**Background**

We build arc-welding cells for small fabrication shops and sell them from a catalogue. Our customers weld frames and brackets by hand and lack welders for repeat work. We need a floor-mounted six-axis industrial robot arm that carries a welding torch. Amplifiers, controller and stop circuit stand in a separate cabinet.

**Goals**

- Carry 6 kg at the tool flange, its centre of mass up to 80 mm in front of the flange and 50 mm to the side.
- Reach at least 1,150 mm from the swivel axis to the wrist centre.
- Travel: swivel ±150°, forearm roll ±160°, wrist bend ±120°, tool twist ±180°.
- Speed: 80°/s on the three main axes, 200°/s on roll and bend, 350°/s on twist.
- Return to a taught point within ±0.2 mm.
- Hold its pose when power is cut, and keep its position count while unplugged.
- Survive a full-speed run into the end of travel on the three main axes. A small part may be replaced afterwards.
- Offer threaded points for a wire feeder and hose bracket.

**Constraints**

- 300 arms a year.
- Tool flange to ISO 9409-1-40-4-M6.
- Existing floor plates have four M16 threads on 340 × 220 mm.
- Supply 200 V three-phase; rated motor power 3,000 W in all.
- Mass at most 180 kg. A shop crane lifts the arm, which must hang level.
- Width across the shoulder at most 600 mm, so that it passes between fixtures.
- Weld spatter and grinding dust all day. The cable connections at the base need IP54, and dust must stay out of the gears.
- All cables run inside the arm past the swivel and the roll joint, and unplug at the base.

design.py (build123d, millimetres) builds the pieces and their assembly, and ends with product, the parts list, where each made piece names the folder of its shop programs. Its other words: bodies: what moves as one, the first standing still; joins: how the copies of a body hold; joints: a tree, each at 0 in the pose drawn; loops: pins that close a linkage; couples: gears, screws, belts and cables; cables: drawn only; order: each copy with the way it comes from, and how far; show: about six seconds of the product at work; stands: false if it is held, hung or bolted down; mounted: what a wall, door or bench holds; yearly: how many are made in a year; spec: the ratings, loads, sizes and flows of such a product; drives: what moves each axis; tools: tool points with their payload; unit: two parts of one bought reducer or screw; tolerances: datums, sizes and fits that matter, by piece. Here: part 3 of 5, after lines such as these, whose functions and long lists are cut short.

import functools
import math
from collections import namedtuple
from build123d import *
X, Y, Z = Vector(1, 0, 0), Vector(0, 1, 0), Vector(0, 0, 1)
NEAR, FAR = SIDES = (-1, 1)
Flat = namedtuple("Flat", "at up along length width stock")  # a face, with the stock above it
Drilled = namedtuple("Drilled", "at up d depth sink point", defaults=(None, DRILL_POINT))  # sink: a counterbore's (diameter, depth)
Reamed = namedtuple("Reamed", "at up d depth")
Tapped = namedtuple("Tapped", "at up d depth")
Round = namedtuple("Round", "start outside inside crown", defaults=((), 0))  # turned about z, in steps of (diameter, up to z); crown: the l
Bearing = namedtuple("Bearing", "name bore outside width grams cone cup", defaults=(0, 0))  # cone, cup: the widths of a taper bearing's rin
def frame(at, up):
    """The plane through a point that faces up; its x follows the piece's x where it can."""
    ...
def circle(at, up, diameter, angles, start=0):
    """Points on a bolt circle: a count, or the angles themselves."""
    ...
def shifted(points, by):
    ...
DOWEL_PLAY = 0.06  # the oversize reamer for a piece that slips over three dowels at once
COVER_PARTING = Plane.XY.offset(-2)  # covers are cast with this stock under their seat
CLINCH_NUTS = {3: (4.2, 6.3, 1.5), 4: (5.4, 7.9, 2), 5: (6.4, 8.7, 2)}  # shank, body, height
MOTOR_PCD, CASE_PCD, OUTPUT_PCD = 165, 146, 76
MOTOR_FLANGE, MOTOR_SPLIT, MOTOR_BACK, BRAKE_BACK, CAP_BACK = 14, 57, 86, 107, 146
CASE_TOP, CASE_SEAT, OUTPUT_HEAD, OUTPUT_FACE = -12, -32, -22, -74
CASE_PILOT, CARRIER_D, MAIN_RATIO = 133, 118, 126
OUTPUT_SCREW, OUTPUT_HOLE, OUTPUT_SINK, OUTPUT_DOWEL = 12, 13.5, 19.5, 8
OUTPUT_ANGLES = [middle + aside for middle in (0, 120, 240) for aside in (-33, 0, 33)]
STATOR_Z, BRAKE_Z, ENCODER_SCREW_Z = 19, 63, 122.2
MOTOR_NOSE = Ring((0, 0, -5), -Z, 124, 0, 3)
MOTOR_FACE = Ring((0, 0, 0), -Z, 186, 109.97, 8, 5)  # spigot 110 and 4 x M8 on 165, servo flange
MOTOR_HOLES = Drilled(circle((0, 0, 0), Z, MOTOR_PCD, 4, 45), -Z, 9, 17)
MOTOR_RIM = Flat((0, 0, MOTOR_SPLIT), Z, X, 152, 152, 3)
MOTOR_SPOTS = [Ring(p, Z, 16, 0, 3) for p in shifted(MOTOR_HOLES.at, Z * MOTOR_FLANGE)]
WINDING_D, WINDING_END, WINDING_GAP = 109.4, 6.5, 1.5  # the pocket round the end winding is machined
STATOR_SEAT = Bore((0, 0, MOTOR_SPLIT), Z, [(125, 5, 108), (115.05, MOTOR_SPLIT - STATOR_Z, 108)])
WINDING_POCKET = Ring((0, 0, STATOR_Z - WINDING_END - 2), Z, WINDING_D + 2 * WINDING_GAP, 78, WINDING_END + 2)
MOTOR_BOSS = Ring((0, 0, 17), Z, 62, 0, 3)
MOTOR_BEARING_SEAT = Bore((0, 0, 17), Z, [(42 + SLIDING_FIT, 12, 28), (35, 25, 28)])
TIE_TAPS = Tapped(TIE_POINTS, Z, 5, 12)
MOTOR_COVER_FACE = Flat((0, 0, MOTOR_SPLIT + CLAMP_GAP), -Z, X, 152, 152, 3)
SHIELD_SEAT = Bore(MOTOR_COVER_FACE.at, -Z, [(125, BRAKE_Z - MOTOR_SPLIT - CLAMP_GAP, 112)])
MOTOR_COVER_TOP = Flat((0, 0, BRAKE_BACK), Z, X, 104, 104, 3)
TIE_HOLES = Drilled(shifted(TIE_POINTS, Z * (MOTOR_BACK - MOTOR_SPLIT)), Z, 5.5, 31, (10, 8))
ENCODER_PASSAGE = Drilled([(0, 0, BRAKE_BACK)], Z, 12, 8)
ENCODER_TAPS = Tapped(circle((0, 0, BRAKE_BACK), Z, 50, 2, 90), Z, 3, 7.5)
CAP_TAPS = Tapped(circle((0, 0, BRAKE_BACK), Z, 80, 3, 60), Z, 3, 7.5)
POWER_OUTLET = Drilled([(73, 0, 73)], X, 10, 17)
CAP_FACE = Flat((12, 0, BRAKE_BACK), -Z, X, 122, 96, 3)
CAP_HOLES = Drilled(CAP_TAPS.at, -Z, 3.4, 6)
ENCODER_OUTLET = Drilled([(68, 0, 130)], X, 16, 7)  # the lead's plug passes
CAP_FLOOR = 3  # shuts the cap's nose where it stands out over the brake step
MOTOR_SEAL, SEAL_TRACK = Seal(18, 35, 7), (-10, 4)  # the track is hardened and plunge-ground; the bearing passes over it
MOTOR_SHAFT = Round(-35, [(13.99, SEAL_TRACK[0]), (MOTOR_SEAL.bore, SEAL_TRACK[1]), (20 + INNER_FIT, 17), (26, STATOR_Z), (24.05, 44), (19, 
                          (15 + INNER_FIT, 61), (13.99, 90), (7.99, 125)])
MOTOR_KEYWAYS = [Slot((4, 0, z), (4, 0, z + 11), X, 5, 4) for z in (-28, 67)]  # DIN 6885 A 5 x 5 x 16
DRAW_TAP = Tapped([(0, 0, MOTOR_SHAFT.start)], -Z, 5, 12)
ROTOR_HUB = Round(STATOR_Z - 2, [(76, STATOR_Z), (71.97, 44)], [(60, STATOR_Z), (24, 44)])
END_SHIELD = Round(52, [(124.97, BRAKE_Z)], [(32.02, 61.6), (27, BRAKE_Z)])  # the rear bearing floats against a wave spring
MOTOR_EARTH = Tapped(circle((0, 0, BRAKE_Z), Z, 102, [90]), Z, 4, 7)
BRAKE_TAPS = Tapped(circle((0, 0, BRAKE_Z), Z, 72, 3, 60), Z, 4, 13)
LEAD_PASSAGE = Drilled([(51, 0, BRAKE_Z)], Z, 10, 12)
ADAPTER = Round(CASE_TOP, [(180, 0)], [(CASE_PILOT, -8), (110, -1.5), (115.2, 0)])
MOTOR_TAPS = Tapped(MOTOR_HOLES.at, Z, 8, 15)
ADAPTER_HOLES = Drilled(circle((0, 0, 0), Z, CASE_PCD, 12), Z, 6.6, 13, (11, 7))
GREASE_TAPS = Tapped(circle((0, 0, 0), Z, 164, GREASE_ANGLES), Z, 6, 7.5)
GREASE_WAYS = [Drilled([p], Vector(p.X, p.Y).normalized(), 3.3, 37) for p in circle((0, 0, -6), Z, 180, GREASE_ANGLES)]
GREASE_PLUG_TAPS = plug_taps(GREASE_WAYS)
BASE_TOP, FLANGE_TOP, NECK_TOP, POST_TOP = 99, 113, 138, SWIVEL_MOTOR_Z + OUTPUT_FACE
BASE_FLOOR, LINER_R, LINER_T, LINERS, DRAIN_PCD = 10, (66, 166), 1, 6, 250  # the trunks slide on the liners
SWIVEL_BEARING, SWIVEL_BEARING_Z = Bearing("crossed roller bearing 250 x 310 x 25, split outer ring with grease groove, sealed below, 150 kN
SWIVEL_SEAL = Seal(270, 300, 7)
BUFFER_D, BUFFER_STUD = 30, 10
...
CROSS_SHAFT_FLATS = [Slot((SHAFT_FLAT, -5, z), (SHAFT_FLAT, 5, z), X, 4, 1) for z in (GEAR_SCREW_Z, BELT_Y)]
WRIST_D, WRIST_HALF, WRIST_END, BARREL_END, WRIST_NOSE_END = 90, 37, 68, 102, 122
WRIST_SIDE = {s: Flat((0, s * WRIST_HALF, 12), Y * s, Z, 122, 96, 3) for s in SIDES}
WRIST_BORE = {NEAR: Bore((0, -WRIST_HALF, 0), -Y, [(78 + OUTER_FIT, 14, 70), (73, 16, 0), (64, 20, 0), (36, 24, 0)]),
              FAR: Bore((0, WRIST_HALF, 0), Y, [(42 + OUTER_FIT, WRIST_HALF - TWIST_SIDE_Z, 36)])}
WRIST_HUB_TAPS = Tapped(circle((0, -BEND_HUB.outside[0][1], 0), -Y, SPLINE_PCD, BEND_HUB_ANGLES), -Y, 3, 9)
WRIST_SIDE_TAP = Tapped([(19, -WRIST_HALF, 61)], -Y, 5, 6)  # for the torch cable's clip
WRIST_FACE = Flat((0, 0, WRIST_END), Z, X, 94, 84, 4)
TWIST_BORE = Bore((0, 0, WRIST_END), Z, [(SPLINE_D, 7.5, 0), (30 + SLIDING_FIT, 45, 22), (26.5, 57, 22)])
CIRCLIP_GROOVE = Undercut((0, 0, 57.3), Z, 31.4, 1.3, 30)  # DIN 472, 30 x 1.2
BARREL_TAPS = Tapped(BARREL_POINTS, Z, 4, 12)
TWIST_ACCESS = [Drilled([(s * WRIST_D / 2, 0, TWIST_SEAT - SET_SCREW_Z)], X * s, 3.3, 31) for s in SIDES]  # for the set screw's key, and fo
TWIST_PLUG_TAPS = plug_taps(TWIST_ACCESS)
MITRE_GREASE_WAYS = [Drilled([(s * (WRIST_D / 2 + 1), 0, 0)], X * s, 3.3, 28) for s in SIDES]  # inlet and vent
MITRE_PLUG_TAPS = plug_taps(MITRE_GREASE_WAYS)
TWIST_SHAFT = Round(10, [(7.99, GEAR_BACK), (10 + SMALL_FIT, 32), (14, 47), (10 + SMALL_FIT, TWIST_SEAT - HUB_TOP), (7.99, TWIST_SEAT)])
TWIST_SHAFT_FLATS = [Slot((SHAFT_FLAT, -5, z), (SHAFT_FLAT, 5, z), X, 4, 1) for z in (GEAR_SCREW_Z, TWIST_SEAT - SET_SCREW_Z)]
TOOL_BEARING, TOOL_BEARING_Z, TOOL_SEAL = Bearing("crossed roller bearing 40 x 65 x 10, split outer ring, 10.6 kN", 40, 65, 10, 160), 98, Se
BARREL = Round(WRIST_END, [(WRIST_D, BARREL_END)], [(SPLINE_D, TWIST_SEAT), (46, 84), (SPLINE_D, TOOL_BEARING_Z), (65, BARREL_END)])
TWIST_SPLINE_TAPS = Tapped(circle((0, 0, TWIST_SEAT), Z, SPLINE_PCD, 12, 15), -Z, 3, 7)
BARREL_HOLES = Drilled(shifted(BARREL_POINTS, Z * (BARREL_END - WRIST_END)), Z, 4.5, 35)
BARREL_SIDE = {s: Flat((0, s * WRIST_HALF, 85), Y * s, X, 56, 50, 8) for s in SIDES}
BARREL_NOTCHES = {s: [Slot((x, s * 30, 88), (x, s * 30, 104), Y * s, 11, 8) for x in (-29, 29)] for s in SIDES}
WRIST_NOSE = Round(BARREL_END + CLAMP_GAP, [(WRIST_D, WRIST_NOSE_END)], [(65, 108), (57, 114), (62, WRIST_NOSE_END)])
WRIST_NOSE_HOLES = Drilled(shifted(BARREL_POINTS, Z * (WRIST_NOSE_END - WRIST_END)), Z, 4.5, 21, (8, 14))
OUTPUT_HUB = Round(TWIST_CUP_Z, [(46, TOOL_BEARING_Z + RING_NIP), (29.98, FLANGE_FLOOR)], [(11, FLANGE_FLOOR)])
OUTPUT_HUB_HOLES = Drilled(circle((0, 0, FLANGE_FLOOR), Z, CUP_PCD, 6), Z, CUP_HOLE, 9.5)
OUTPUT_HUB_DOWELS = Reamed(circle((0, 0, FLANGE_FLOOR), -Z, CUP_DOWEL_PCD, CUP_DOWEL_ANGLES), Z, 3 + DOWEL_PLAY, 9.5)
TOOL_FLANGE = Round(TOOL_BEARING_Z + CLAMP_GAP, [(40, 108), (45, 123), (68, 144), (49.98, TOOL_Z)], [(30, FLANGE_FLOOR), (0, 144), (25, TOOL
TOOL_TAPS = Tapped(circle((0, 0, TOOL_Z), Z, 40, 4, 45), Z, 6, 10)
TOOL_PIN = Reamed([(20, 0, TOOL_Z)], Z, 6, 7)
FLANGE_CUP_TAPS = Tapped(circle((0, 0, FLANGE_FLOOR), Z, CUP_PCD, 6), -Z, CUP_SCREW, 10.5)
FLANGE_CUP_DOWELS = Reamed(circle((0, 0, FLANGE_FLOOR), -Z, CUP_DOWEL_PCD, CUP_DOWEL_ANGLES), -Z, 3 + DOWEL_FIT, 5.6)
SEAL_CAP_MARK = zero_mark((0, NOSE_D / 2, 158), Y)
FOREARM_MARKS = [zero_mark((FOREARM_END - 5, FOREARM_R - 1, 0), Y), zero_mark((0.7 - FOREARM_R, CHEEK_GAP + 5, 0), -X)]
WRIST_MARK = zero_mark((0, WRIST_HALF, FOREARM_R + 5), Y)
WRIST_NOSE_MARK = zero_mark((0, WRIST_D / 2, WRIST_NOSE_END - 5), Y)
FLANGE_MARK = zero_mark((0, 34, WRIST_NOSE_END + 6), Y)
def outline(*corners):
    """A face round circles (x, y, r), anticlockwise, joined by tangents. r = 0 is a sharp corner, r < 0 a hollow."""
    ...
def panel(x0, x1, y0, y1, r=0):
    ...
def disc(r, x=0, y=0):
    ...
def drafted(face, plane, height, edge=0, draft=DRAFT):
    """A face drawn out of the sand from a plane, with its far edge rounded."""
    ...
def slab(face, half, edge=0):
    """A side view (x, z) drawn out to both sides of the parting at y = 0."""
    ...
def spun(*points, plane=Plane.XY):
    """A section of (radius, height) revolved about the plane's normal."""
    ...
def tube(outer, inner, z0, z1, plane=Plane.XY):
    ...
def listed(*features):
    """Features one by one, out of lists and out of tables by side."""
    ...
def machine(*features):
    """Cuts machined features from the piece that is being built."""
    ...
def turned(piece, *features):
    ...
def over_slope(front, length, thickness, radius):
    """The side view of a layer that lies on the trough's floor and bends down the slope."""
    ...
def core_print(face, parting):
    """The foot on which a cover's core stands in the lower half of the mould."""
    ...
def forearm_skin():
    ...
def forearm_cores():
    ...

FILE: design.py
def make_forearm():
    with BuildPart() as forearm:
        add(forearm_skin())
        add(forearm_cores(), mode=Mode.SUBTRACT)
        machine(FOREARM_FACE, FOREARM_BORE, CARRIER_TAPS, SIDE_COVER_TAPS, FOREARM_PLATE_TAPS, NECK_FACE, NECK_BORE, NECK_BACK_FACE, NECK_HOLES)
        machine(NECK_DOWEL, NECK_PASSAGE, NECK_FLUTES, FOREARM_MARKS)
    return forearm.part


def side_cover_skin(wall=0):
    x, y, r = FOREARM_BOX - 18, FOREARM_R - 18, 17 - wall
    return drafted(outline((0, 0, FOREARM_R - 1 - wall), (x, -y, r), (x, y, r)), COVER_PARTING, SIDE_COVER_DEPTH + 2 - wall, 15 - wall, 2)


def side_cover_cores():
    with BuildPart() as core:
        add(side_cover_skin(SIDE_COVER_WALL))
        add([spun((0, -2), (9, -2), (10, SIDE_COVER_DEPTH), (0, SIDE_COVER_DEPTH), plane=Plane((x, y, 0))) for x, y in SIDE_COVER_POINTS], mode=Mode.SUBTRACT)
        add(core_print(panel(-56, FOREARM_BOX + 4, -46.5, 46.5, 3), COVER_PARTING))
    return [core.part]


def make_side_cover():
    with BuildPart() as cover:
        add(side_cover_skin())
        add(side_cover_cores(), mode=Mode.SUBTRACT)
        machine(SIDE_COVER_FACE, SIDE_COVER_HOLES, SIDE_COVER_SCALLOPS, PULLEY_RELIEFS)
    return cover.part


@functools.cache
def wrist_body_skin():
    with BuildPart() as skin:
        add(tube(WRIST_D, 0, 0, WRIST_END + 5))
        add(slab(panel(-60, 60, -10, WRIST_END + 3), WRIST_HALF + 2), mode=Mode.INTERSECT)
        add(slab(disc(WRIST_D / 2 + 1), WRIST_HALF + 2))
    return skin.part


def wrist_body_cores():
    with BuildPart() as core:  # the mitre gears' room
        add(drafted(disc(19.5), frame((0, -14.5, 0), Y), 75))
        add(spun((0, 0), (11.5, 0), (11.5, 88), (0, 92)))
    return [core.part, drafted(disc(35.5), Plane.XZ.offset(BEND_FLOOR + 2), 35)]


def make_wrist_body():
    with BuildPart() as body:
        add(wrist_body_skin())
        add(wrist_body_cores(), mode=Mode.SUBTRACT)
        machine(WRIST_SIDE, WRIST_BORE, WRIST_HUB_TAPS, WRIST_SIDE_TAP, WRIST_MARK, MITRE_GREASE_WAYS, MITRE_PLUG_TAPS)
        machine(WRIST_FACE, TWIST_BORE, CIRCLIP_GROOVE, BARREL_TAPS, TWIST_ACCESS, TWIST_PLUG_TAPS)
    return body.part


def motor_barrel(z0, z1, edge=0):
    """The motor's round body with the ears of its tie screws."""
    return [drafted(face, Plane.XY.offset(z0), z1 - z0, edge) for face in (disc(72.5), panel(-73, 73, -43, 43, 7))]


@functools.cache
def motor_housing_skin():
    face = Plane.XY.offset(-2)
    with BuildPart() as skin:
        add(drafted(panel(-74, 74, -74, 74), face, MOTOR_FLANGE + 4))
        add(drafted(disc(92), face, MOTOR_FLANGE + 4), mode=Mode.INTERSECT)
        add(motor_barrel(MOTOR_FLANGE, MOTOR_SPLIT + 2))
        add(spun((0, -7), (57, -7), (57.5, -2), (0, -2)))
        add(spun((0, -8), (15.5, -8), (15, -2), (15.6, 19), (26, 19), (27, 11), (29, 9), (52, 9), (54, 11), (54.9, 60), (0, 60)), mode=Mode.SUBTRACT)
    return skin.part


def make_motor_housing():
    with BuildPart() as housing:
        add(motor_housing_skin())
        machine(MOTOR_NOSE, MOTOR_FACE, MOTOR_HOLES, MOTOR_RIM, MOTOR_SPOTS, STATOR_SEAT, WINDING_POCKET, MOTOR_BOSS, MOTOR_BEARING_SEAT, TIE_TAPS)
    return housing.part


@functools.cache
def motor_cover_skin():
    with BuildPart() as skin:
        add(motor_barrel(MOTOR_SPLIT - 2, MOTOR_BACK, 3))
        add(drafted(disc(49.5), Plane.XY.offset(MOTOR_BACK), BRAKE_BACK + 2 - MOTOR_BACK, 4))
    return skin.part


def motor_cover_cores():
    return [spun((0, 35), (58, 35), (60, MOTOR_SPLIT - 2), (59, 77), (56, 80), (47, 80), (45.3, 82), (44.7, 100), (43.7, 101), (0, 101))]


def make_motor_cover():
    with BuildPart() as cover:
        add(motor_cover_skin())
        add(motor_cover_cores(), mode=Mode.SUBTRACT)
        machine(MOTOR_COVER_FACE, SHIELD_SEAT, MOTOR_COVER_TOP, TIE_HOLES, ENCODER_PASSAGE, ENCODER_TAPS, CAP_TAPS, POWER_OUTLET)
    return cover.part


def encoder_hood(wall, lift=0):
    """The cap's round top and the nose for its lead, which starts this lift above the parting."""
    seat, height = COVER_PARTING.offset(BRAKE_BACK), CAP_BACK - BRAKE_BACK + 2 - wall
    return [drafted(disc(35 - wall), seat, height, 3), drafted(panel(0, 68 - wall, wall - 17, 17 - wall, 4), seat.offset(lift), height - 1 - lift, 2)]


def encoder_cap_skin():
    with BuildPart() as skin:
        add([drafted(disc(45), COVER_PARTING.offset(BRAKE_BACK), 6), *encoder_hood(0)])
    return skin.part


def encoder_cap_cores():
    with BuildPart() as core:
        add([core_print(disc(32), COVER_PARTING.offset(BRAKE_BACK)), *encoder_hood(4, CAP_FLOOR - COVER_PARTING.origin.Z)])
    return [core.part]


def make_encoder_cap():
    with BuildPart() as cap:
        add(encoder_cap_skin())
        add(encoder_cap_cores(), mode=Mode.SUBTRACT)
        machine(CAP_FACE, CAP_HOLES, ENCODER_OUTLET)
    return cap.part


# ---------------------------------------------------------------- sheet metal and board
def box_section(low, wall=0):
    """The connector box seen from behind, or with a wall the room inside it."""
    half, bend = BOX_HALF - wall, SHEET + SHEET_R
    return outline((-half, low, 0), (half, low, 0), (BOX_HALF - bend, BOX_TOP - bend, bend - wall), (bend - BOX_HALF, BOX_TOP - bend, bend - wall))


def seen_from_behind(*holes):
    return [disc(group.d / 2, y, z) for group in listed(*holes) for _, y, z in group.at]


def make_connector_box():
    with BuildPart() as box:
        extrude(Plane.YZ.offset(BOX_SEAT) * (box_section(BOX_LOW) - box_section(BOX_LOW, SHEET)), BOX_BACK - BOX_SEAT)
        machine(BOX_STUD)
    return box.part


def make_box_frame():
    t, bend = SHEET, SHEET + SHEET_R
    with BuildPart() as rim:
        with BuildSketch(Plane.XZ):  # the box's floor
            add(panel(0, FRAME_BACK, BOX_LOW, BOX_TOP, bend))
            add(panel(0, FRAME_BACK - t, BOX_LOW + t, BOX_TOP, SHEET_R), mode=Mode.SUBTRACT)
            add(panel(BOX_SEAT, FRAME_BACK, BOX_LOW, BOX_LOW + bend), mode=Mode.INTERSECT)
        extrude(amount=BOX_INSIDE, both=True)
        extrude(Plane.YZ.offset(FRAME_BACK - t) * (box_section(BOX_LOW + bend, t) - panel(*FRAME_WINDOW)), t)
        machine(LID_NUTS)
    return rim.part


def make_connector_lid():
    with BuildPart() as lid:
        with BuildSketch():
            add(panel(-BOX_HALF - 1, BOX_HALF + 1, BOX_LOW, BOX_TOP + 1, 3))
            add(seen_from_behind(SOCKET_HOLES, SOCKET_NUTS, LID_HOLES, LID_STUD), mode=Mode.SUBTRACT)
        extrude(amount=SHEET)
    return lid.part


def make_lid_gasket():
    with BuildPart() as gasket:  # closed-cell EPDM, squeezed by a third
        with BuildSketch():
            add(panel(0.5 - BOX_INSIDE, BOX_INSIDE - 0.5, BOX_LOW + SHEET + SHEET_R, BASE_TOP - 0.5, 3))
            add([panel(*FRAME_WINDOW), *seen_from_behind(LID_HOLES)], mode=Mode.SUBTRACT)
        extrude(amount=LID_GASKET_T)
    return gasket.part


def plug_section(kind, wall=0):
    """The outline of a plug, or with a wall that of its socket."""
    ways, pitch, _ = CONNECTORS[kind]
    x, y = ways * pitch / 4 + 0.5 + wall, pitch + 1 + wall
    return panel(-x, x, -y, y)


def shelf_places(bracket):
    return [(kind, Location((x, -bracket.drop, SHELF_ROW), (-90, 0, 0))) for kind, x in bracket.connectors]


def plug_bracket(size):
    low, bend = -size.drop - SHEET, SHEET + SHEET_R
    with BuildPart() as bracket:
        with BuildSketch(Plane.YZ):
            add(outline((low + bend, bend, bend), (BRACKET_TOP, 0, 0), (BRACKET_TOP, SHEET, 0), (low + bend, bend, -SHEET_R), (-size.drop, SHELF_DEPTH, 0), (low, SHELF_DEPTH, 0)))
        extrude(amount=size.half, both=True)
        for kind, place in shelf_places(size):
            extrude(place * plug_section(kind, SOCKET_CUTOUT), -SHEET, mode=Mode.SUBTRACT)
        machine(BRACKET_NUTS)
    return bracket.part


def make_column_bracket():
    return plug_bracket(COLUMN_BRACKET)


def make_elbow_bracket():
    return plug_bracket(ELBOW_BRACKET)


def make_board_tray():
    with BuildPart() as tray:
        with BuildSketch():
            RectangleRounded(*TRAY_SIZE, 4)
            with Locations([(0, y) for _, y, _ in TRAY_TAPS.at]):
                Circle(2.25, mode=Mode.SUBTRACT)
            with Locations(STANDOFF_POINTS):  # flush clinch standoffs
                Circle(2.1, mode=Mode.SUBTRACT)
        extrude(amount=SHEET)
    return tray.part


def make_hatch():
    with BuildPart() as hatch:
        with BuildSketch():
            add(panel(*HATCH_X, -HATCH_HALF, HATCH_HALF, 4))
            with Locations([(x, y) for x, y, _ in HATCH_TAPS.at]):
                Circle(2.25, mode=Mode.SUBTRACT)
        extrude(amount=SHEET)
    return hatch.part


def make_hatch_gasket():
    with BuildPart() as gasket:  # of the same foam as the lid's, and squeezed as much
        with BuildSketch():
            add(panel(HATCH_X[0] + 0.5, HATCH_X[1] - 0.5, 0.5 - HATCH_HALF, HATCH_HALF - 0.5, 4))
            add([panel(98, 160, -45, 45, 4), *[disc(2.5, x, y) for x, y, _ in HATCH_TAPS.at]], mode=Mode.SUBTRACT)
        extrude(amount=LID_GASKET_T)
    return gasket.part


def make_trough_cover():
    with BuildPart() as cover:
        extrude(Plane.XZ * over_slope(BAY_FRONT + 2, SLOPE_LENGTH, SHEET, SHEET_R), BAY_HALF - 2, both=True)
        machine([Drilled(taps.at, -taps.up, SHEET_HOLE, SHEET + 1) for taps in (TROUGH_TAPS, SLOPE_TAPS)], HARNESS_HOLE, GUARD_NUTS)
    return cover.part


def guard_wall():
    """The harness guard's side view above its bend."""
    front, back, _ = GUARD_FOOT
    low = TROUGH_Z + 2 * SHEET + SHEET_R
    return outline((front, low + 1, 0), (front, low, 0), (back, low, 0), (back, low + 8, 0), *GUARD_TOP)


def make_harness_guard():
    (front, back, edge), sole, bend = GUARD_FOOT, TROUGH_Z + SHEET, SHEET + SHEET_R
    with BuildPart() as guard:
        with BuildSketch(Plane.YZ.offset(front)):
            add(panel(0, GUARD_Y, sole, sole + 20, bend))
            add(panel(0, GUARD_Y - SHEET, sole + SHEET, sole + 20, SHEET_R), mode=Mode.SUBTRACT)
            add(panel(edge, GUARD_Y, sole, sole + bend), mode=Mode.INTERSECT)
        extrude(amount=back - front)
        extrude(Plane.XZ.offset(-GUARD_Y) * guard_wall(), SHEET)
        machine(Drilled(GUARD_NUTS.at, -Z, SHEET_HOLE, SHEET + 1), GUARD_CLIP_NUT)
    return guard.part


def make_gland_plate():
    with BuildPart() as plate:
        with BuildSketch():
            add(box_section(BOX_LOW + SHEET, SHEET))
            for points, d in ((GLANDS.values(), GLAND_THREAD + 0.3), (BOX_TAPS.at, 4.5)):
                with Locations([(y, z) for _, y, z in points]):
                    Circle(d / 2, mode=Mode.SUBTRACT)
            with Locations((0, EARTH_Z)):
                RectangleRounded(*EARTH_WINDOW, 3, mode=Mode.SUBTRACT)
        extrude(amount=SHEET)
    return plate.part

def make_floor_liner():
    inner, outer = LINER_R
    with BuildPart() as liner:
        with BuildSketch():
            Circle(outer)
            Circle(inner, mode=Mode.SUBTRACT)
            Polygon((0.5, 0), *[Vector(2 * outer, 0).rotate(Axis.Z, s * 180 / LINERS) + X * 0.5 for s in SIDES], align=None, mode=Mode.INTERSECT)
            with Locations((DRAIN_PCD / 2, 0)):
                Circle(4, mode=Mode.SUBTRACT)
        extrude(amount=LINER_T)
    return liner.part


def make_side_plate():
    with BuildPart() as plate:
        with BuildSketch():
            RectangleRounded(*SIDE_PLATE[:2], 4)
            with Locations(SIDE_PLATE_HOLES):
                Circle(2.25, mode=Mode.SUBTRACT)
        extrude(amount=SIDE_PLATE[2])
    return plate.part


def make_nose_cover():
    r = NOSE_LAND / 2
    with BuildPart() as cover:
        strip = Plane.XZ * panel(r, r + NOSE_COVER_T, *NOSE_COVER_Z)
        revolve(strip.rotate(Axis.Z, -NOSE_COVER_ANGLE / 2), Axis.Z, NOSE_COVER_ANGLE)
        machine([Drilled(shifted(taps.at, taps.up * 2), taps.up, NOSE_COVER_HOLE, 3) for taps in NOSE_COVER_TAPS[:2]])
    return cover.part


def motor_plate_blank():
    with BuildSketch() as blank:
        RectangleRounded(*MOTOR_PLATE[:2], 4)
        Circle(15.15, mode=Mode.SUBTRACT)
        with Locations(MOTOR_PLATE_SLOTS):  # the plate slides to tension the belt
            SlotOverall(10, 4.5, mode=Mode.SUBTRACT)
    return blank.face()


def make_motor_plate():
    with BuildPart() as plate:
        extrude(motor_plate_blank(), MOTOR_PLATE[2])
        machine(MOTOR_PLATE_TAPS)
    return plate.part


def make_battery_board():
    with BuildPart() as board:
        with BuildSketch():
            Rectangle(*BOARD_SIZE[:2])
            with Locations(BOARD_HOLES):
                Circle(1.6, mode=Mode.SUBTRACT)
        extrude(amount=BOARD_SIZE[2])
    return board.part


# ---------------------------------------------------------------- milled pieces
def stop_post(stop, *features):
    with BuildPart() as post:
        with BuildSketch():
            SlotCenterToCenter(STOP_PITCH, STOP_BODIES[stop].width, rotation=90)
        extrude(amount=STOP_HEIGHTS[stop])
        machine(STOP_HOLES[stop], *features)
    return post.part


def make_stop_block():
    return stop_post(BLOCK, BLOCK_FLANKS, STOP_DRAW_TAP)


def make_stop_tongue():
    return stop_post(TONGUE, TONGUE_FLANKS, TONGUE_GROOVES, TONGUE_TAPS[FAR])


# ---------------------------------------------------------------- turned pieces
def make_swivel_plate():
    return turned(SWIVEL_PLATE, PLATE_HOLES, PLATE_TAPS, MOTOR_TAPS, TUBE_SEATS, PLATE_EARTH, PLATE_GREASE_TAPS, PLATE_GREASE_WAYS)


def make_guard_tube():
    return turned(GUARD_TUBE)


def make_motor_shaft():
    return turned(MOTOR_SHAFT, MOTOR_KEYWAYS, DRAW_TAP)


def make_rotor_hub():
    return turned(ROTOR_HUB)


def make_end_shield():
    return turned(END_SHIELD, BRAKE_TAPS, LEAD_PASSAGE, MOTOR_EARTH)


def make_motor_adapter():
    return turned(ADAPTER, MOTOR_TAPS, ADAPTER_HOLES, GREASE_TAPS, GREASE_WAYS, GREASE_PLUG_TAPS)


def make_crank_spacer():
    return turned(CRANK_SPACER, SPACER_HOLES, SPACER_DOWEL)


def make_link_pin():
    return turned(LINK_PIN, PIN_SPANNER_HOLES, PIN_NIPPLE_SEAT, PIN_GREASE_WAY, PIN_GREASE_PORT)


def make_pin_spacer():
    return turned(PIN_SPACER, SPACER_GREASE_PORTS)


def make_pin_collar():
    return turned(PIN_COLLAR)


def make_pin_nut():
    return turned(PIN_NUT, NUT_SPANNER_HOLES)


def make_elbow_shaft():
    return turned(ELBOW_SHAFT, ELBOW_SHAFT_FLATS)


def make_elbow_spacer():
    return turned(ELBOW_SPACER)


def make_elbow_cap():
    return turned(ELBOW_CAP, ELBOW_CAP_HOLES)


def make_roll_nose():
    return turned(NOSE, NOSE_HOLES, NOSE_PASSAGE, NOSE_ACCESS, NOSE_SEAT_TAPS, NOSE_CAP_TAPS, NOSE_WINDOW, NOSE_COVER_TAPS)


def make_spline_seat():
    return turned(SPLINE_SEAT, SEAT_SPLINE_TAPS, SEAT_HOLES, SEAT_PASSAGES)


def make_seal_cap():
    return turned(SEAL_CAP, SEAL_CAP_HOLES, SEAL_CAP_MARK)


def make_roll_shaft():
    return turned(ROLL_SHAFT, ROLL_SHAFT_PASSAGE, ROLL_SHAFT_TAPS, ROLL_SHAFT_DOWEL, ROLL_SHAFT_PILOT, ROLL_CUP_TAPS, ROLL_CUP_DOWELS)


def make_roll_motor_mount():
    return turned(MOTOR_MOUNT, MOUNT_HOLES, MOUNT_TAPS, MOUNT_GREASE_TAPS, MOUNT_ACCESS, MOUNT_PLUG_TAPS)


def make_flexspline_clamp():
    return turned(CUP_CLAMP, CUP_CLAMP_HOLES)


def make_bend_carrier():
    return turned(BEND_CARRIER, CARRIER_HOLES, BEND_SPLINE_TAPS)


def make_bend_hub():
    return turned(BEND_HUB, BEND_HUB_HOLES, BEND_CUP_TAPS, BEND_CUP_DOWELS)


def make_twist_carrier():
    return turned(TWIST_CARRIER, CARRIER_HOLES)


def make_input_cover():
    return turned(INPUT_COVER, INPUT_COVER_HOLES, BEND_GREASE_TAPS)


def make_bend_shaft():
    return turned(BEND_SHAFT, BEND_SHAFT_FLATS)


def make_cross_shaft():
    return turned(CROSS_SHAFT, CROSS_SHAFT_FLATS)


def make_twist_shaft():
    return turned(TWIST_SHAFT, TWIST_SHAFT_FLATS)


def make_wrist_barrel():
    return turned(BARREL, BARREL_HOLES, TWIST_SPLINE_TAPS, BARREL_SIDE, BARREL_NOTCHES)


def make_wrist_nose():
    return turned(WRIST_NOSE, WRIST_NOSE_HOLES, WRIST_NOSE_MARK)


def make_output_hub():
    return turned(OUTPUT_HUB, OUTPUT_HUB_HOLES, OUTPUT_HUB_DOWELS)


def make_tool_flange():
    return turned(TOOL_FLANGE, TOOL_TAPS, TOOL_PIN, FLANGE_CUP_TAPS, FLANGE_CUP_DOWELS, FLANGE_MARK)


# ---------------------------------------------------------------- bought pieces
CAP_HEADS = {3: (5.5, 2.5), 4: (7, 3), 5: (8.5, 4), 6: (10, 5), 8: (13, 6), 10: (16, 8), 12: (18, 10)}  # ISO 4762: head, key
BUTTON_HEADS = {3: (5.7, 1.65, 2), 4: (7.6, 2.2, 2.5), 5: (9.5, 2.75, 3)}  # ISO 7380: head, height, key
SCREWS = {  # cap screws are of class 12.9; earth screws have lock washers; all others are set with thread lock, as are pin nuts and buffers
    "Ring screw": ("ISO4762", 8, 16), "Post screw": ("ISO4762", OUTPUT_SCREW, 35), "Stop screw": ("ISO4762", 10, 20), "Plate screw": ("ISO4762", 6, 20),
    "Swivel case screw": ("ISO4762", 6, 30), "Case screw": ("ISO4762", 6, 35), "Arm screw": ("ISO4762", OUTPUT_SCREW, 70), "Crank screw": ("ISO4762", OUTPUT_SCREW, 90),
    "Motor screw": ("ISO4762", 8, 25), "Tie screw": ("ISO4762", 5, 30), "Draw screw": ("ISO4762", 5, 25), "Brake screw": ("ISO4762", 4, 40),
    "Encoder screw": ("ISO4762", 3, 8), "Encoder cap screw": ("ISO7380", 3, 10), "Box screw": ("ISO7380", 4, 10), "Lid screw": ("ISO7380", 4, 10),
    "Socket screw": ("ISO7380", 3, 8), "Hatch screw": ("ISO7380", 4, 8), "Board screw": ("ISO7380", 3, 6), "Junction screw": ("ISO7380", 5, 12),
    "Switch screw": ("ISO4762", 4, 16), "Elbow cap screw": ("ISO4762", 4, 10), "Rear cover screw": ("ISO4762", 5, 20), "Long cover screw": ("ISO4762", 5, 60),
    "Side plate screw": ("ISO7380", 4, 8), "Blanking screw": ("ISO4762", 4, 6), "Nose screw": ("ISO4762", 6, 25), "Nose cover screw": ("ISO7380", 3, 6),
    "Seal cap screw": ("ISO4762", 4, 16), "Mount screw": ("ISO4762", 4, 35), "Wrist motor screw": ("ISO4762", 4, 10), "Spline screw": ("ISO4762", 3, 12),
    "Input cover screw": ("ISO4762", 3, 16), "Flexspline screw": ("ISO4762", CUP_SCREW, 14), "Output screw": ("ISO4762", CUP_SCREW, 25), "Forearm screw": ("ISO4762", 6, 20),
    "Carrier screw": ("ISO4762", 3, 12), "Tension screw": ("ISO4762", 4, 12), "Side cover screw": ("ISO4762", 4, 16), "Barrel screw": ("ISO4762", 4, 50),
    "Earth screw": ("ISO4762", 4, 8), "Set screw": ("ISO4026", 3, 6), "Grease way plug": ("ISO4026", 4, 3), "Vent plug": ("ISO4026", 6, 6),
    "Power socket screw": ("ISO7380", 4, 10), "Clip screw": ("ISO7380", 5, 10), "Dog screw": ("ISO4762", 8, 10), "Seat screw": ("ISO4762", 4, 12),
    "Hub screw": ("ISO4762", 3, 10),
}
DOWELS = {"Flexspline dowel": (3, 8), "Flange dowel": (3, 16)}
DIAMOND_DOWELS = {"Output dowel": (OUTPUT_DOWEL, 30, 13), "Crank dowel": (OUTPUT_DOWEL, 50, 13), "Forearm dowel": (5, 16, 7)}  # diameter, length, pressed shank
DIAMOND_PLAY = 0.04  # over the lands; the mating hole may lie 0.06 nearer to the axis or further from it
BALL_BEARINGS = {
    "Motor front bearing": Bearing("BEARING 6004", 20, 42, 12, 69), "Motor rear bearing": Bearing("BEARING 6002", 15, 32, 9, 30),
    "Pulley bearing": Bearing("BEARING 688", 8, 16, 5, 4), "Pilot bearing": Bearing("BEARING 684", 4, 9, 4, 1), "Twist shaft bearing": Bearing("BEARING 6200", 10, 30, 9, 32),
    "Arm bearing": ARM_BEARING, "Roll rear bearing": ROLL_REAR_BEARING, "Roll front bearing": ROLL_FRONT_BEARING,
    "Bend bearing": BEND_BEARING, "Wrist side bearing": TWIST_SIDE_BEARING,
}
ROLLER_BEARINGS = {"Swivel bearing": SWIVEL_BEARING, "Tool bearing": TOOL_BEARING}
TAPER_BEARINGS = {"Elbow bearing": ELBOW_BEARING, "Pin bearing": PIN_BEARING}
SEALS = {"Swivel seal": SWIVEL_SEAL, "Motor seal": MOTOR_SEAL, "Elbow seal": ELBOW_SEAL, "Pin seal": PIN_SEAL, "Roll seal": ROLL_SEAL, "Tool seal": TOOL_SEAL,
         "Bend seal": BEND_SEAL, "Wrist side seal": TWIST_SIDE_SEAL, "Input seal": INPUT_SEAL, "Cross shaft seal": CROSS_SEAL}
TERMINAL_PALM, TERMINAL_MOUTH, LOCK_WASHER, TIE_Z = 1.6, (14, 0, 2.15), 1.2, 20.5
SERVO_PLUG, SERVO_PLUGS = (11, 8, 14), {s: (s * 6.2, -24, 82) for s in SIDES}  # power and encoder
CARRIER_TAPPED = Tapped(circle((0, 0, OUTPUT_FACE), Z, OUTPUT_PCD, OUTPUT_ANGLES), -Z, OUTPUT_SCREW, 21)
CARRIER_BOLTS = Drilled(circle((0, 0, -9), Z, OUTPUT_PCD, OUTPUT_ANGLES), Z, OUTPUT_HOLE, 66, (OUTPUT_SINK, -9 - OUTPUT_HEAD))
SPLINE_HOLES = Drilled(circle((0, 0, SPLINE_W), Z, SPLINE_PCD, 12), Z, 3.5, 7)
SMALL_MOTOR_HOLES = Drilled(circle((0, 0, 5), Z, SMALL_MOTOR_PCD, 2, 45), Z, 4.5, 6)
GREASE_NIPPLE_D = 6  # thread, major diameter
GREASE_NIPPLE_DEEP = 5.5  # length of the thread
GREASE_NIPPLE_AF = 9  # hexagon, across flats
GREASE_NIPPLE_BODY = 8  # height of the hexagon
GREASE_NIPPLE_ANGLE = 45  # the head's lean from the thread's axis
GREASE_NIPPLE_Z = 4.5  # height at which the head's axis leaves the thread's
GREASE_NIPPLE_OUT = 5.0  # along the head's axis to its foot
GREASE_NIPPLE_HEAD = 6.5  # diameter of the head's bead, which the coupler grips


def make_screw(standard, d, length):
    r, tip = d / 2, 0.12 * d
    shank = [(0, -length), (r - tip, -length), (r, tip - length), (r, 0)]
    if standard == "ISO4762":
        (head, key), top, deep = CAP_HEADS[d], d, 0.55 * d
        crown = [(head / 2, 0), (head / 2, 0.9 * d), (0.45 * head, d)]
    elif standard == "ISO7380":
        (head, top, key), deep = BUTTON_HEADS[d], 0.33 * d
        crown = [(head / 2, 0), (head / 2, 0.15 * top), (0.455 * head, 0.4 * top), (0.34 * head, 0.76 * top), (0.22 * head, top)]
    else:
        crown, top, key, deep = [], 0, d / 2, d / 2
    with BuildPart() as screw:
        add(spun(*shank, *crown, (0, top)))
        with BuildSketch(Plane.XY.offset(top)):
            RegularPolygon(key / 2, 6, major_radius=False)
        extrude(amount=-deep, mode=Mode.SUBTRACT)
    return screw.part


def make_ball_bearing(size):
    """Sealed on both sides; the row of balls is a ridge on the inner ring."""
    split = size.bore + 0.32 * (size.outside - size.bore)
    r, w, ridge = split / 2, size.width, 0.07 * (size.outside - size.bore)
    race = lambda gap: [(r + 4 * gap + rise, z) for rise, z in ((0, 0), (0, w / 3 - gap), (ridge, w / 3 - gap), (ridge, 2 * w / 3 + gap), (0, 2 * w / 3 + gap), (0, w))]
    return spun(*race(0.05), (size.outside / 2, w), (size.outside / 2, 0)), spun(*race(0), (size.bore / 2, w), (size.bore / 2, 0))


def make_crossed_roller_bearing(size):
    r, w = (size.bore + size.outside) / 4, size.width
    race = lambda gap: [(r + gap, 0), (r + gap, 0.3 * w - gap), (r + 0.2 * w + 2 * gap, w / 2), (r + gap, 0.7 * w + gap), (r + gap, w)]
    return spun(*race(0.05), (size.outside / 2, w), (size.outside / 2, 0)), spun(*race(0), (size.bore / 2, w), (size.bore / 2, 0))


def make_swivel_bearing_seal():
    r = (SWIVEL_BEARING.bore + SWIVEL_BEARING.outside) / 4
    return spun((r, 0.5), (r + 2, 0.5), (r + 2, 1), (r + 3, 1), (r + 3, 2.5), (r, 2.5))


def make_swivel_outer_ring():
    """With the groove of its seal, and the groove and holes that lead grease to the rollers."""
    size = SWIVEL_BEARING
    pitch, middle = (size.bore + size.outside) / 2, size.width / 2
    with BuildPart() as ring:
        add(make_crossed_roller_bearing(size)[0])
        add([tube(pitch + 4, 0, 0, 1), tube(pitch + 6, 0, 1, 2.5), tube(size.outside, size.outside - 3, middle - 2, middle + 2)], mode=Mode.SUBTRACT)
        add(tube(3, 0, -size.outside, size.outside, frame((0, 0, middle), Y)), mode=Mode.SUBTRACT)
    return ring.part


def make_taper_bearing(size):
    """The outer ring's back lies on z = 0, the inner ring's at the full width."""
    r, big, w, front = size.bore / 2, size.outside / 2, size.width, size.width - size.cone
    race = lambda z, gap=0: (big - 4.5 + 0.27 * z - gap, z)
    return (spun(race(0), (big, 0), (big, size.cup), race(size.cup)),
            spun((r, front), (r + 3, front), (r + 3, front + 1), race(front + 1, 0.04), race(w - 2, 0.04), (r + 4.5, w - 2), (r + 4.5, w), (r, w)))


def make_lip_seal(size):
    r, big, w = size.bore / 2, size.outside / 2, size.width
    case, lip = min(1.5, (big - r) / 3.5), min(2.5, (big - r) / 2)
    return spun((r + 1, 0), (big, 0), (big, w), (big - case, w), (big - case, 1.5), (r + lip, 1.5), (r + lip, w - 1), (r + 0.8, w - 1), (r, w - 2), (r, w - 3))


def make_o_ring(bore, cord):
    with BuildPart() as ring:
        Torus((bore + cord) / 2, cord / 2)
    return ring.part


def keyway(z0, z1):
    """DIN 6885 keyway 5 wide in a bore of 14."""
    return Solid.extrude(Plane.XY.offset(z0) * panel(0, 9.3, -2.5, 2.5), Z * (z1 - z0))


def set_screw_hole(z):
    return tube(3, 0, 0, 17, frame((0, 0, z), X))


def make_reducer_case(play):
    r, bore = CASE_PILOT / 2 - 0.01, CARRIER_D / 2 + 0.05
    with BuildPart() as case:
        add(spun((bore, -70), (r, -70), (r, CASE_SEAT), (79.5, CASE_SEAT), (79.5, CASE_TOP), (r + 2, CASE_TOP), (r + 2, CASE_TOP - 1.15), (r, CASE_TOP - 1.15),
                 (r, -8.5), (bore, -8.5), (bore, play - 18), (bore + 3, play - 18), (bore + 3, -60 - play), (bore, -60 - play)))
        machine(Drilled(PLATE_TAPS.at, Z, 6.6, 21))
    return case.part


def reducer_carrier(*holes):
    return turned(Round(OUTPUT_FACE, [(CARRIER_D - 0.02, -60), (CARRIER_D + 6, -18), (CARRIER_D, -9)], [(40, -69), (26, -9)]), *holes)


def make_reducer_carrier():
    return reducer_carrier(CARRIER_BOLTS, Reamed([(-OUTPUT_PCD / 2, 0, OUTPUT_FACE)], -Z, OUTPUT_DOWEL, 18))


def make_swivel_carrier():
    return reducer_carrier(CARRIER_TAPPED)


def make_reducer_pinion():
    with BuildPart() as pinion:
        add(turned(Round(-51, [(24, -10)], [(5.5, MOTOR_SHAFT.start), (14, -10)])))
        add(keyway(-33, -10), mode=Mode.SUBTRACT)
    return pinion.part


def stator_slots():
    return [tube(8, 0, STATOR_Z, STATOR_Z + 25, Plane(p)) for p in circle((0, 0, 0), Z, 99, 12)]


def make_stator_stack():
    with BuildPart() as stack:
        add(tube(115, 87, STATOR_Z, STATOR_Z + 25))
        add(stator_slots(), mode=Mode.SUBTRACT)
    return stack.part


def make_stator_winding():
    with BuildPart() as winding:
        add(stator_slots())
        add([tube(WINDING_D, 89, z, z + WINDING_END) for z in (STATOR_Z - WINDING_END, STATOR_Z + 25)])
    return winding.part


def make_brake_body():
    with BuildPart() as body:
        add(tube(87, 28, BRAKE_Z + 6.2, BRAKE_Z + 36.3))
        add([tube(8, 0, 0, 6.2, Plane(p)) for p in BRAKE_TAPS.at])
        machine(Drilled(shifted(BRAKE_TAPS.at, Z * 36.3), Z, 4.3, 37, (8, 4.3)))
    return body.part


def make_brake_disc():
    with BuildPart() as rotor:
        add(turned(Round(BRAKE_Z + 0.1, [(62, BRAKE_Z + 6.1), (24, BRAKE_Z + 18)], [(14, BRAKE_Z + 18)])))
        add(keyway(BRAKE_Z, BRAKE_Z + 18), mode=Mode.SUBTRACT)
    return rotor.part


def make_encoder_body():
    with BuildPart() as body:
        with BuildSketch(Plane.XY.offset(BRAKE_BACK)):
            SlotOverall(58, 10, rotation=90)
            with Locations([(p.X, p.Y) for p in ENCODER_TAPS.at]):
                Circle(1.7, mode=Mode.SUBTRACT)
        extrude(amount=3)
        add(tube(43, 0, BRAKE_BACK, BRAKE_BACK + 12))
        add(tube(14.2, 0, BRAKE_BACK, BRAKE_BACK + 12), mode=Mode.SUBTRACT)
    return body.part


def make_encoder_hub():
    with BuildPart() as hub:
        add(turned(Round(BRAKE_BACK + 1, [(14, BRAKE_BACK + 12.5), (20, BRAKE_BACK + 18)], [(8, BRAKE_BACK + 18)])))
        add(set_screw_hole(ENCODER_SCREW_Z), mode=Mode.SUBTRACT)
    return hub.part


def make_key():
    with BuildPart() as key:
        with BuildSketch(Plane.YZ):
            SlotOverall(16, 5, rotation=90)
        extrude(amount=5)
    return key.part


def make_circular_spline():
    return turned(Round(0, [(SPLINE_D - 0.02, SPLINE_W)], [(43.3, SPLINE_W)]), SPLINE_HOLES)


def make_flexspline():
    low = -CUP_DEPTH
    with BuildPart() as cup:
        add(spun((5.5, low), (13.6, low), (13.6, low + 1), (19.5, low + 1), (21.2, low + 2.7), (21.2, -0.5), (21.45, 0), (21.45, SPLINE_W - 0.3), (20.65, SPLINE_W - 0.3),
                 (20.65, low + 3), (19.2, low + 1.6), (13.6, low + 1.6), (13.6, low + CUP_BOSS), (5.5, low + CUP_BOSS)))
        machine(Drilled(circle((0, 0, low), Z, CUP_PCD, 6), -Z, CUP_HOLE, 4), Reamed(circle((0, 0, low), Z, CUP_DOWEL_PCD, CUP_DOWEL_ANGLES), -Z, 3 + DOWEL_PLAY, 4))
    return cup.part


def make_wave_generator():
    with BuildPart() as plug:
        add(turned(Round(0, [(41.1, SPLINE_W - 0.3), (18.8, HUB_TOP)], [(8, HUB_TOP)])))
        add([tube(37.8, 33, SPLINE_W / 2, SPLINE_W), set_screw_hole(SET_SCREW_Z)], mode=Mode.SUBTRACT)
    return plug.part


def make_wrist_motor():
    with BuildPart() as motor:  # 40 frame: spigot 30, M4 on 46
        extrude(panel(-20, 20, -20, 20, 3), SMALL_MOTOR_LENGTH)
        for corner in (0, 90, 180, 270):
            extrude((Plane.XY.offset(5) * panel(12.3, 26, 12.3, 26, 4)).rotate(Axis.Z, corner), SMALL_MOTOR_LENGTH, mode=Mode.SUBTRACT)
        add(tube(29.98, 0, -2.5, 0))
        with Locations(*SERVO_PLUGS.values()):  # its two keyed plugs as they sit
            Box(*SERVO_PLUG)
        add([tube(8.1, 0, -3, 80), tube(20.4, 0, 9.9, 50.1)], mode=Mode.SUBTRACT)
        machine(SMALL_MOTOR_HOLES)
    return motor.part

def make_wrist_motor_shaft():
    return turned(Round(-18, [(7.99, 10), (20, 50), (7.99, 79)]), Flat((SHAFT_FLAT, 0, -12), X, Z, 13, 8, 1))


def make_pulley():
    """HTD 3M, flanged; z = 0 is the belt's middle."""
    r = PULLEY_R - 0.38
    with BuildPart() as pulley:
        with BuildSketch():
            Circle(r)
            with PolarLocations(r - 0.28, PULLEY_TEETH):
                Circle(1, mode=Mode.SUBTRACT)
        extrude(amount=4.75, both=True)
        add([tube(32, 0, 4.75, 5.75), tube(32, 0, -5.75, -4.75)])
        add([tube(8, 0, -6, 6), set_screw_hole(0)], mode=Mode.SUBTRACT)
    return pulley.part


def make_belt(centres):
    half_loop = centres + math.pi * PULLEY_R

    def point(s, depth):
        back, s = divmod(s, half_loop)
        p = Vector(min(s, centres), 0) + Vector(0, PULLEY_R - depth).rotate(Axis.Z, -math.degrees(max(s - centres, 0) / PULLEY_R))
        return Vector(centres, 0) - p if back else p

    tooth = [(-0.9, 0.37), (-0.4, 1.45), (0.4, 1.45), (0.9, 0.37)]
    teeth = Wire.make_polygon([point((k + 0.5) * BELT_PITCH + u, depth) for k in range(round(2 * half_loop / BELT_PITCH)) for u, depth in tooth])
    with BuildPart() as belt:
        extrude(Face(outline((0, 0, PULLEY_R + 0.8), (centres, 0, PULLEY_R + 0.8)).outer_wire(), [teeth]).translate(Z * -4.5), 9, dir=Z)
    return belt.part


def make_mitre_gear():
    """The cones meet at the origin."""
    r, step = GEAR_MODULE * GEAR_TEETH / 2, 360 / GEAR_TEETH
    flank = [(r - 1.65, 4.7), (r - 0.8, 4.4), (r, 3.5), (r + 0.8, 2.5), (r + 1.5, 1.4)]  # radius and half angle, on the plane of the pitch circle
    tooth = [(radius, -angle) for radius, angle in flank] + flank[::-1]
    toe = 2 * r - GEAR_FACE * math.sqrt(2)
    with BuildPart() as gear:
        loft([Face(Wire.make_polygon([Vector(radius * z / r, 0, z).rotate(Axis.Z, (k + 0.25) * step + angle) for k in range(GEAR_TEETH) for radius, angle in tooth])) for z in (7, 14)], ruled=True)
        add(spun((0, 10), (toe - 10, 10), (toe - 7.5, 7.5), (13.2, 2 * r - 13.2), (9, 2 * r - 9), (0, 2 * r - 9)), mode=Mode.INTERSECT)
        add(spun((0, 13), (9.5, 13), (9.5, GEAR_BACK - 1), (5.25, GEAR_BACK - 1), (5.25, GEAR_BACK), (0, GEAR_BACK)))
        add([tube(8, 0, 0, GEAR_BACK), set_screw_hole(GEAR_SCREW_Z)], mode=Mode.SUBTRACT)
    return gear.part


def make_locknut(thread, outside, face, width):
    with BuildPart() as nut:
        add(spun((thread / 2, 0), (face / 2, 0), (outside / 2, 2.5), (outside / 2, width), (thread / 2, width)))
        with PolarLocations(outside / 2, 4):
            Box(4, 5, 3 * width, mode=Mode.SUBTRACT)
    return nut.part


def make_circlip():
    with BuildPart() as clip:
        add(tube(31.4, 25.4, 0, 1.2))
        with Locations((14, 0, 0)):
            Box(8, 7, 4, mode=Mode.SUBTRACT)
    return clip.part


def make_eye_bolt():
    with BuildPart() as eye:
        add(spun((0, -20.5), (6, -20.5), (6, 0), (15, 0), (15, 4), (9, 10), (0, 10)))
        with Locations(Location((0, 0, 27.5), (0, 90, 0))):
            Torus(21, 6)
    return eye.part


def make_buffer(height, stud):
    r = BUFFER_D / 2  # a key reaches the stud through the hole in its middle
    return spun((0, -stud), (3.4, -stud), (4, 0.6 - stud), (4, 0), (r, 0), (r, height - 1), (r - 1, height), (3, height), (3, 3), (0, 3))


def make_dowel(d, length):
    return turned(Round(0, [(d, length)]))


def make_diamond_dowel(d, length, shank):
    """Its two lands carry torque; it is relieved along x, toward the joint's axis, so that it does not fight the pilot."""
    with BuildPart() as dowel:
        add(make_dowel(d, shank))
        with BuildSketch(Plane.XY.offset(shank)):
            Circle((d - DIAMOND_PLAY) / 2)
            Polygon((0.4 * d, 0), (0, 0.8 * d), (-0.4 * d, 0), (0, -0.8 * d), align=None, mode=Mode.INTERSECT)
        extrude(amount=length - shank)
    return dowel.part


def make_nut(thread, across, height):
    with BuildPart() as nut:
        with BuildSketch():
            RegularPolygon(across / 2, 6, major_radius=False)
            Circle(thread / 2, mode=Mode.SUBTRACT)
        extrude(amount=height)
    return nut.part


def make_p_clip_band():
    r, b = P_CLIP_D / 2 + P_CLIP_LINER + P_CLIP_T / 2, P_CLIP_BEND + P_CLIP_T / 2  # to the middle of the band: the loop, the upper leg's bend
    zl, zu = r + P_CLIP_T / 2, 1.5 * P_CLIP_T + 0.2
    fall = math.asin((zl - zu - b) / (r + b))
    xb = (r + b) * math.cos(fall)
    deg = math.degrees(fall)
    with BuildPart() as band:
        with BuildLine(Plane.XZ) as path:
            Line((P_CLIP_END, P_CLIP_T / 2), (0, P_CLIP_T / 2))
            CenterArc((0, zl), r, -90, -270 - deg)
            CenterArc((xb, zu + b), b, 180 - deg, 90 + deg)
            Line((xb, zu), (P_CLIP_END, zu))
        with BuildSketch(Plane(origin=(P_CLIP_END, 0, P_CLIP_T / 2), x_dir=(0, 1, 0), z_dir=(-1, 0, 0))):
            Rectangle(P_CLIP_W, P_CLIP_T)
        sweep(path=path.line)
        with Locations((P_CLIP_HX, 0)):
            Cylinder(P_CLIP_HOLE / 2, 10, mode=Mode.SUBTRACT)
        fillet(band.edges().filter_by(Axis.Z).group_by(Axis.X)[-1], 0.4 * P_CLIP_W)  # the legs' rounded ends
    return band.part


def make_p_clip_liner():
    r = P_CLIP_D / 2 + P_CLIP_LINER  # the band's inside
    zl = r + P_CLIP_T
    with BuildPart() as liner:
        with BuildSketch(Plane.YZ) as channel:  # a channel that grips the band's edges
            with Locations((0, (P_CLIP_T + P_CLIP_LINER - 0.8) / 2)):
                Rectangle(P_CLIP_WIDE, P_CLIP_T + P_CLIP_LINER + 0.8)
            with Locations((0, P_CLIP_T / 2)):
                Rectangle(P_CLIP_W + 0.1, P_CLIP_T + 0.1, mode=Mode.SUBTRACT)
            with Locations((0, -0.5)):
                Rectangle(P_CLIP_W - 4, 1.2, mode=Mode.SUBTRACT)
        extrude(amount=P_CLIP_RUN)
        revolve(channel.sketch, axis=Axis((0, 0, zl), (0, 1, 0)), revolution_arc=P_CLIP_ARC)
        split(bisect_by=Plane.XY)  # the screw presses the lips flat on the face below
    return liner.part


def make_cable_tie():
    """Round the nose's waist and the two roll leads."""
    waist, r = NOSE_WAIST / 2, ROLL_LEAD_D / 2
    inner, outer = [outline((0, 0, waist + t), (-waist - r, r, r + t), (-waist - r, -r, r + t)) for t in (0, 1.3)]
    with BuildPart() as tie:
        with BuildSketch():
            add([outer - inner, panel(waist + 0.5, waist + 6.5, -4, 4, 1)])
        extrude(amount=4.8)
    return tie.part


def make_twin_bush():
    r, length = TWIN_D / 2 + 0.02, 37  # its flared sleeve stands 2 past the edge of the hole
    with BuildPart() as bush:
        add(spun((0, -14), (r - 3, -14), (r - 1.5, -length), (r, -length), (r, 0), (r + 2, 0), (r + 2, 2), (0, 2)))
        with GridLocations(0, TWIN_PITCH, 1, 2):
            Hole(ROLL_LEAD_D / 2)
    return bush.part


def make_slot_bush():
    """Split; its lip lies on the column's ledge."""
    with BuildPart() as bush:
        extrude(panel(-19, 19, -12, 12, 5), 2.5)
        extrude(Plane.XY.offset(-8) * panel(-15.5, 15.5, -8.8, 8.8, 4), 8)
        add([tube(d, 0, -9, 4, Plane((x, 0, 0))) for x, d in SLOT_BUSH_BORES], mode=Mode.SUBTRACT)
    return bush.part


def make_grommet(hole, bore, length):
    r, big = bore / 2, hole / 2
    return spun((r, -length), (big, -length), (big, 0), (big + 2, 0), (big + 2, 2), (r + 1, 2), (r, 1))


def make_blanking_plug():
    r = THROAT_WINDOW / 2  # its lip snaps behind the wall
    return spun((0, 0), (r - 2, 0), (r - 2, -14), (r - 0.5, -14), (r + 0.8, -11), (r, -10.7), (r, 0), (r + 1, 0), (r + 0.5, 2), (0, 2))


def make_grease_nipple():
    with BuildPart() as nipple:
        add(tube(6, 0, -5.5, 0))
        with BuildSketch():
            RegularPolygon(3.5, 6, major_radius=False)
        extrude(amount=3)
        add(spun((0, 1.5), (1, 1.5), (2.5, 3), (0, 3)), mode=Mode.SUBTRACT)
    return nipple.part


def make_grease_nipple_nipple():
    lean = math.radians(GREASE_NIPPLE_ANGLE)
    along = (math.sin(lean), 0, math.cos(lean))
    with BuildPart() as nipple:
        Cylinder(GREASE_NIPPLE_D / 2, GREASE_NIPPLE_DEEP, align=(Align.CENTER, Align.CENTER, Align.MAX))
        chamfer(nipple.edges().group_by(Axis.Z)[0], 0.6)
        with BuildSketch():
            RegularPolygon(GREASE_NIPPLE_AF / 2, 6, major_radius=False, rotation=30)  # a flat faces +x
        extrude(amount=GREASE_NIPPLE_BODY)
        with BuildSketch(Plane(origin=(0, 0, GREASE_NIPPLE_Z), x_dir=(along[2], 0, -along[0]), z_dir=(0, -1, 0))):  # half the head
            f = GREASE_NIPPLE_OUT
            Polygon((0, 0), (3, 0), (3, f), (2.45, f + 1.4), (2.45, f + 2.8), (GREASE_NIPPLE_HEAD / 2, f + 3.8), (GREASE_NIPPLE_HEAD / 2, f + 4.9), (1.6, f + 7.5), (0, f + 7.5), align=None)
        revolve(axis=Axis((0, 0, GREASE_NIPPLE_Z), along))
        with Locations(Plane(origin=(0, 0, GREASE_NIPPLE_Z), x_dir=(along[2], 0, -along[0]), z_dir=along).offset(GREASE_NIPPLE_OUT + 7.5)):
            Cylinder(1, 1, mode=Mode.SUBTRACT)
            with Locations((0, 0, -0.9)):
                Sphere(0.9)  # the ball that closes it
        with Locations((0, 0, -GREASE_NIPPLE_DEEP)):
            Cylinder(1.25, GREASE_NIPPLE_DEEP + GREASE_NIPPLE_Z, align=(Align.CENTER, Align.CENTER, Align.MIN), mode=Mode.SUBTRACT)
    return nipple.part


def make_flush_nipple():
    return spun((0, -7), (2.6, -7), (3.02, -6.5), (3.02, 0), (2.2, 0), (1, -1.2), (0, -1.2))


def make_standpipe():
    with BuildPart() as pipe:
        add([make_nut(3, 9, STANDPIPE), tube(6, 3, -5.5, 0)])
        machine(Tapped([(0, 0, STANDPIPE)], Z, 6, 8))
    return pipe.part


def make_clinch_nut(d):
    shank, body, height = CLINCH_NUTS[d]
    return spun((d / 2, -0.9), (shank / 2, -0.9), (shank / 2, 0), (body / 2, 0), (body / 2, height), (d / 2, height))


def make_gland():
    r = GLAND_THREAD / 2
    with BuildPart() as gland:
        with BuildSketch():
            RegularPolygon(15, 6, major_radius=False)
        extrude(amount=7.2)
        add(spun((0, -10), (r, -10), (r, 9), (15, 9), (15, 23), (10.5, GLAND_HEIGHT), (0, GLAND_HEIGHT)))
        Hole(TRUNK_D[FAR] / 2 + 0.1)
    return gland.part


def make_earth_terminal():
    with BuildPart() as terminal:
        extrude(outline((0, 0, 4), (6, 0, 1.9)) - disc(2.15), TERMINAL_PALM)
        add(tube(4.2, 2.6, -7, 0, frame(TERMINAL_MOUTH, X)))
    return terminal.part


def make_socket(size):
    half, r = size.flange / 2, size.hole / 2 - 0.4
    with BuildPart() as socket:
        extrude(panel(-half, half, -half, half, 5), 3)
        add(spun((0, -12), (r, -12), (r, 1), (r + 1.6, 1), (r + 1.6, 20.6), (r - 1.1, 20.6), (r - 1.1, 6), (0, 6)))
        with GridLocations(size.pitch, size.pitch, 2, 2):
            Hole(size.screw / 2 + 0.2)
    return socket.part


def make_socket_gasket(size):
    with BuildPart() as gasket:
        with BuildSketch():
            RectangleRounded(size.flange, size.flange, 5)
            Circle(size.hole / 2, mode=Mode.SUBTRACT)
            with GridLocations(size.pitch, size.pitch, 2, 2):
                Circle(size.screw / 2 + 0.2, mode=Mode.SUBTRACT)
        extrude(amount=SOCKET_GASKET_T)
    return gasket.part


def make_panel_socket(kind):
    """Its collar lies on the shelf, and a sprung ear at each end catches under it."""
    body = plug_section(kind, SOCKET_WALL)
    x = body.bounding_box().max.X
    with BuildPart() as socket:
        extrude(Plane.XY.offset(-SOCKET_TAIL) * body, SOCKET_TAIL + 8)
        extrude(plug_section(kind, SOCKET_WALL + 1.5), 1.5)
        extrude(Plane.XZ * outline((-x, -8, 0), (x, -8, 0), (x + 0.6, -SHEET, 0), (-x - 0.6, -SHEET, 0)), 2, both=True)
        extrude(Plane.XY.offset(-4) * plug_section(kind), 12, mode=Mode.SUBTRACT)
    return socket.part
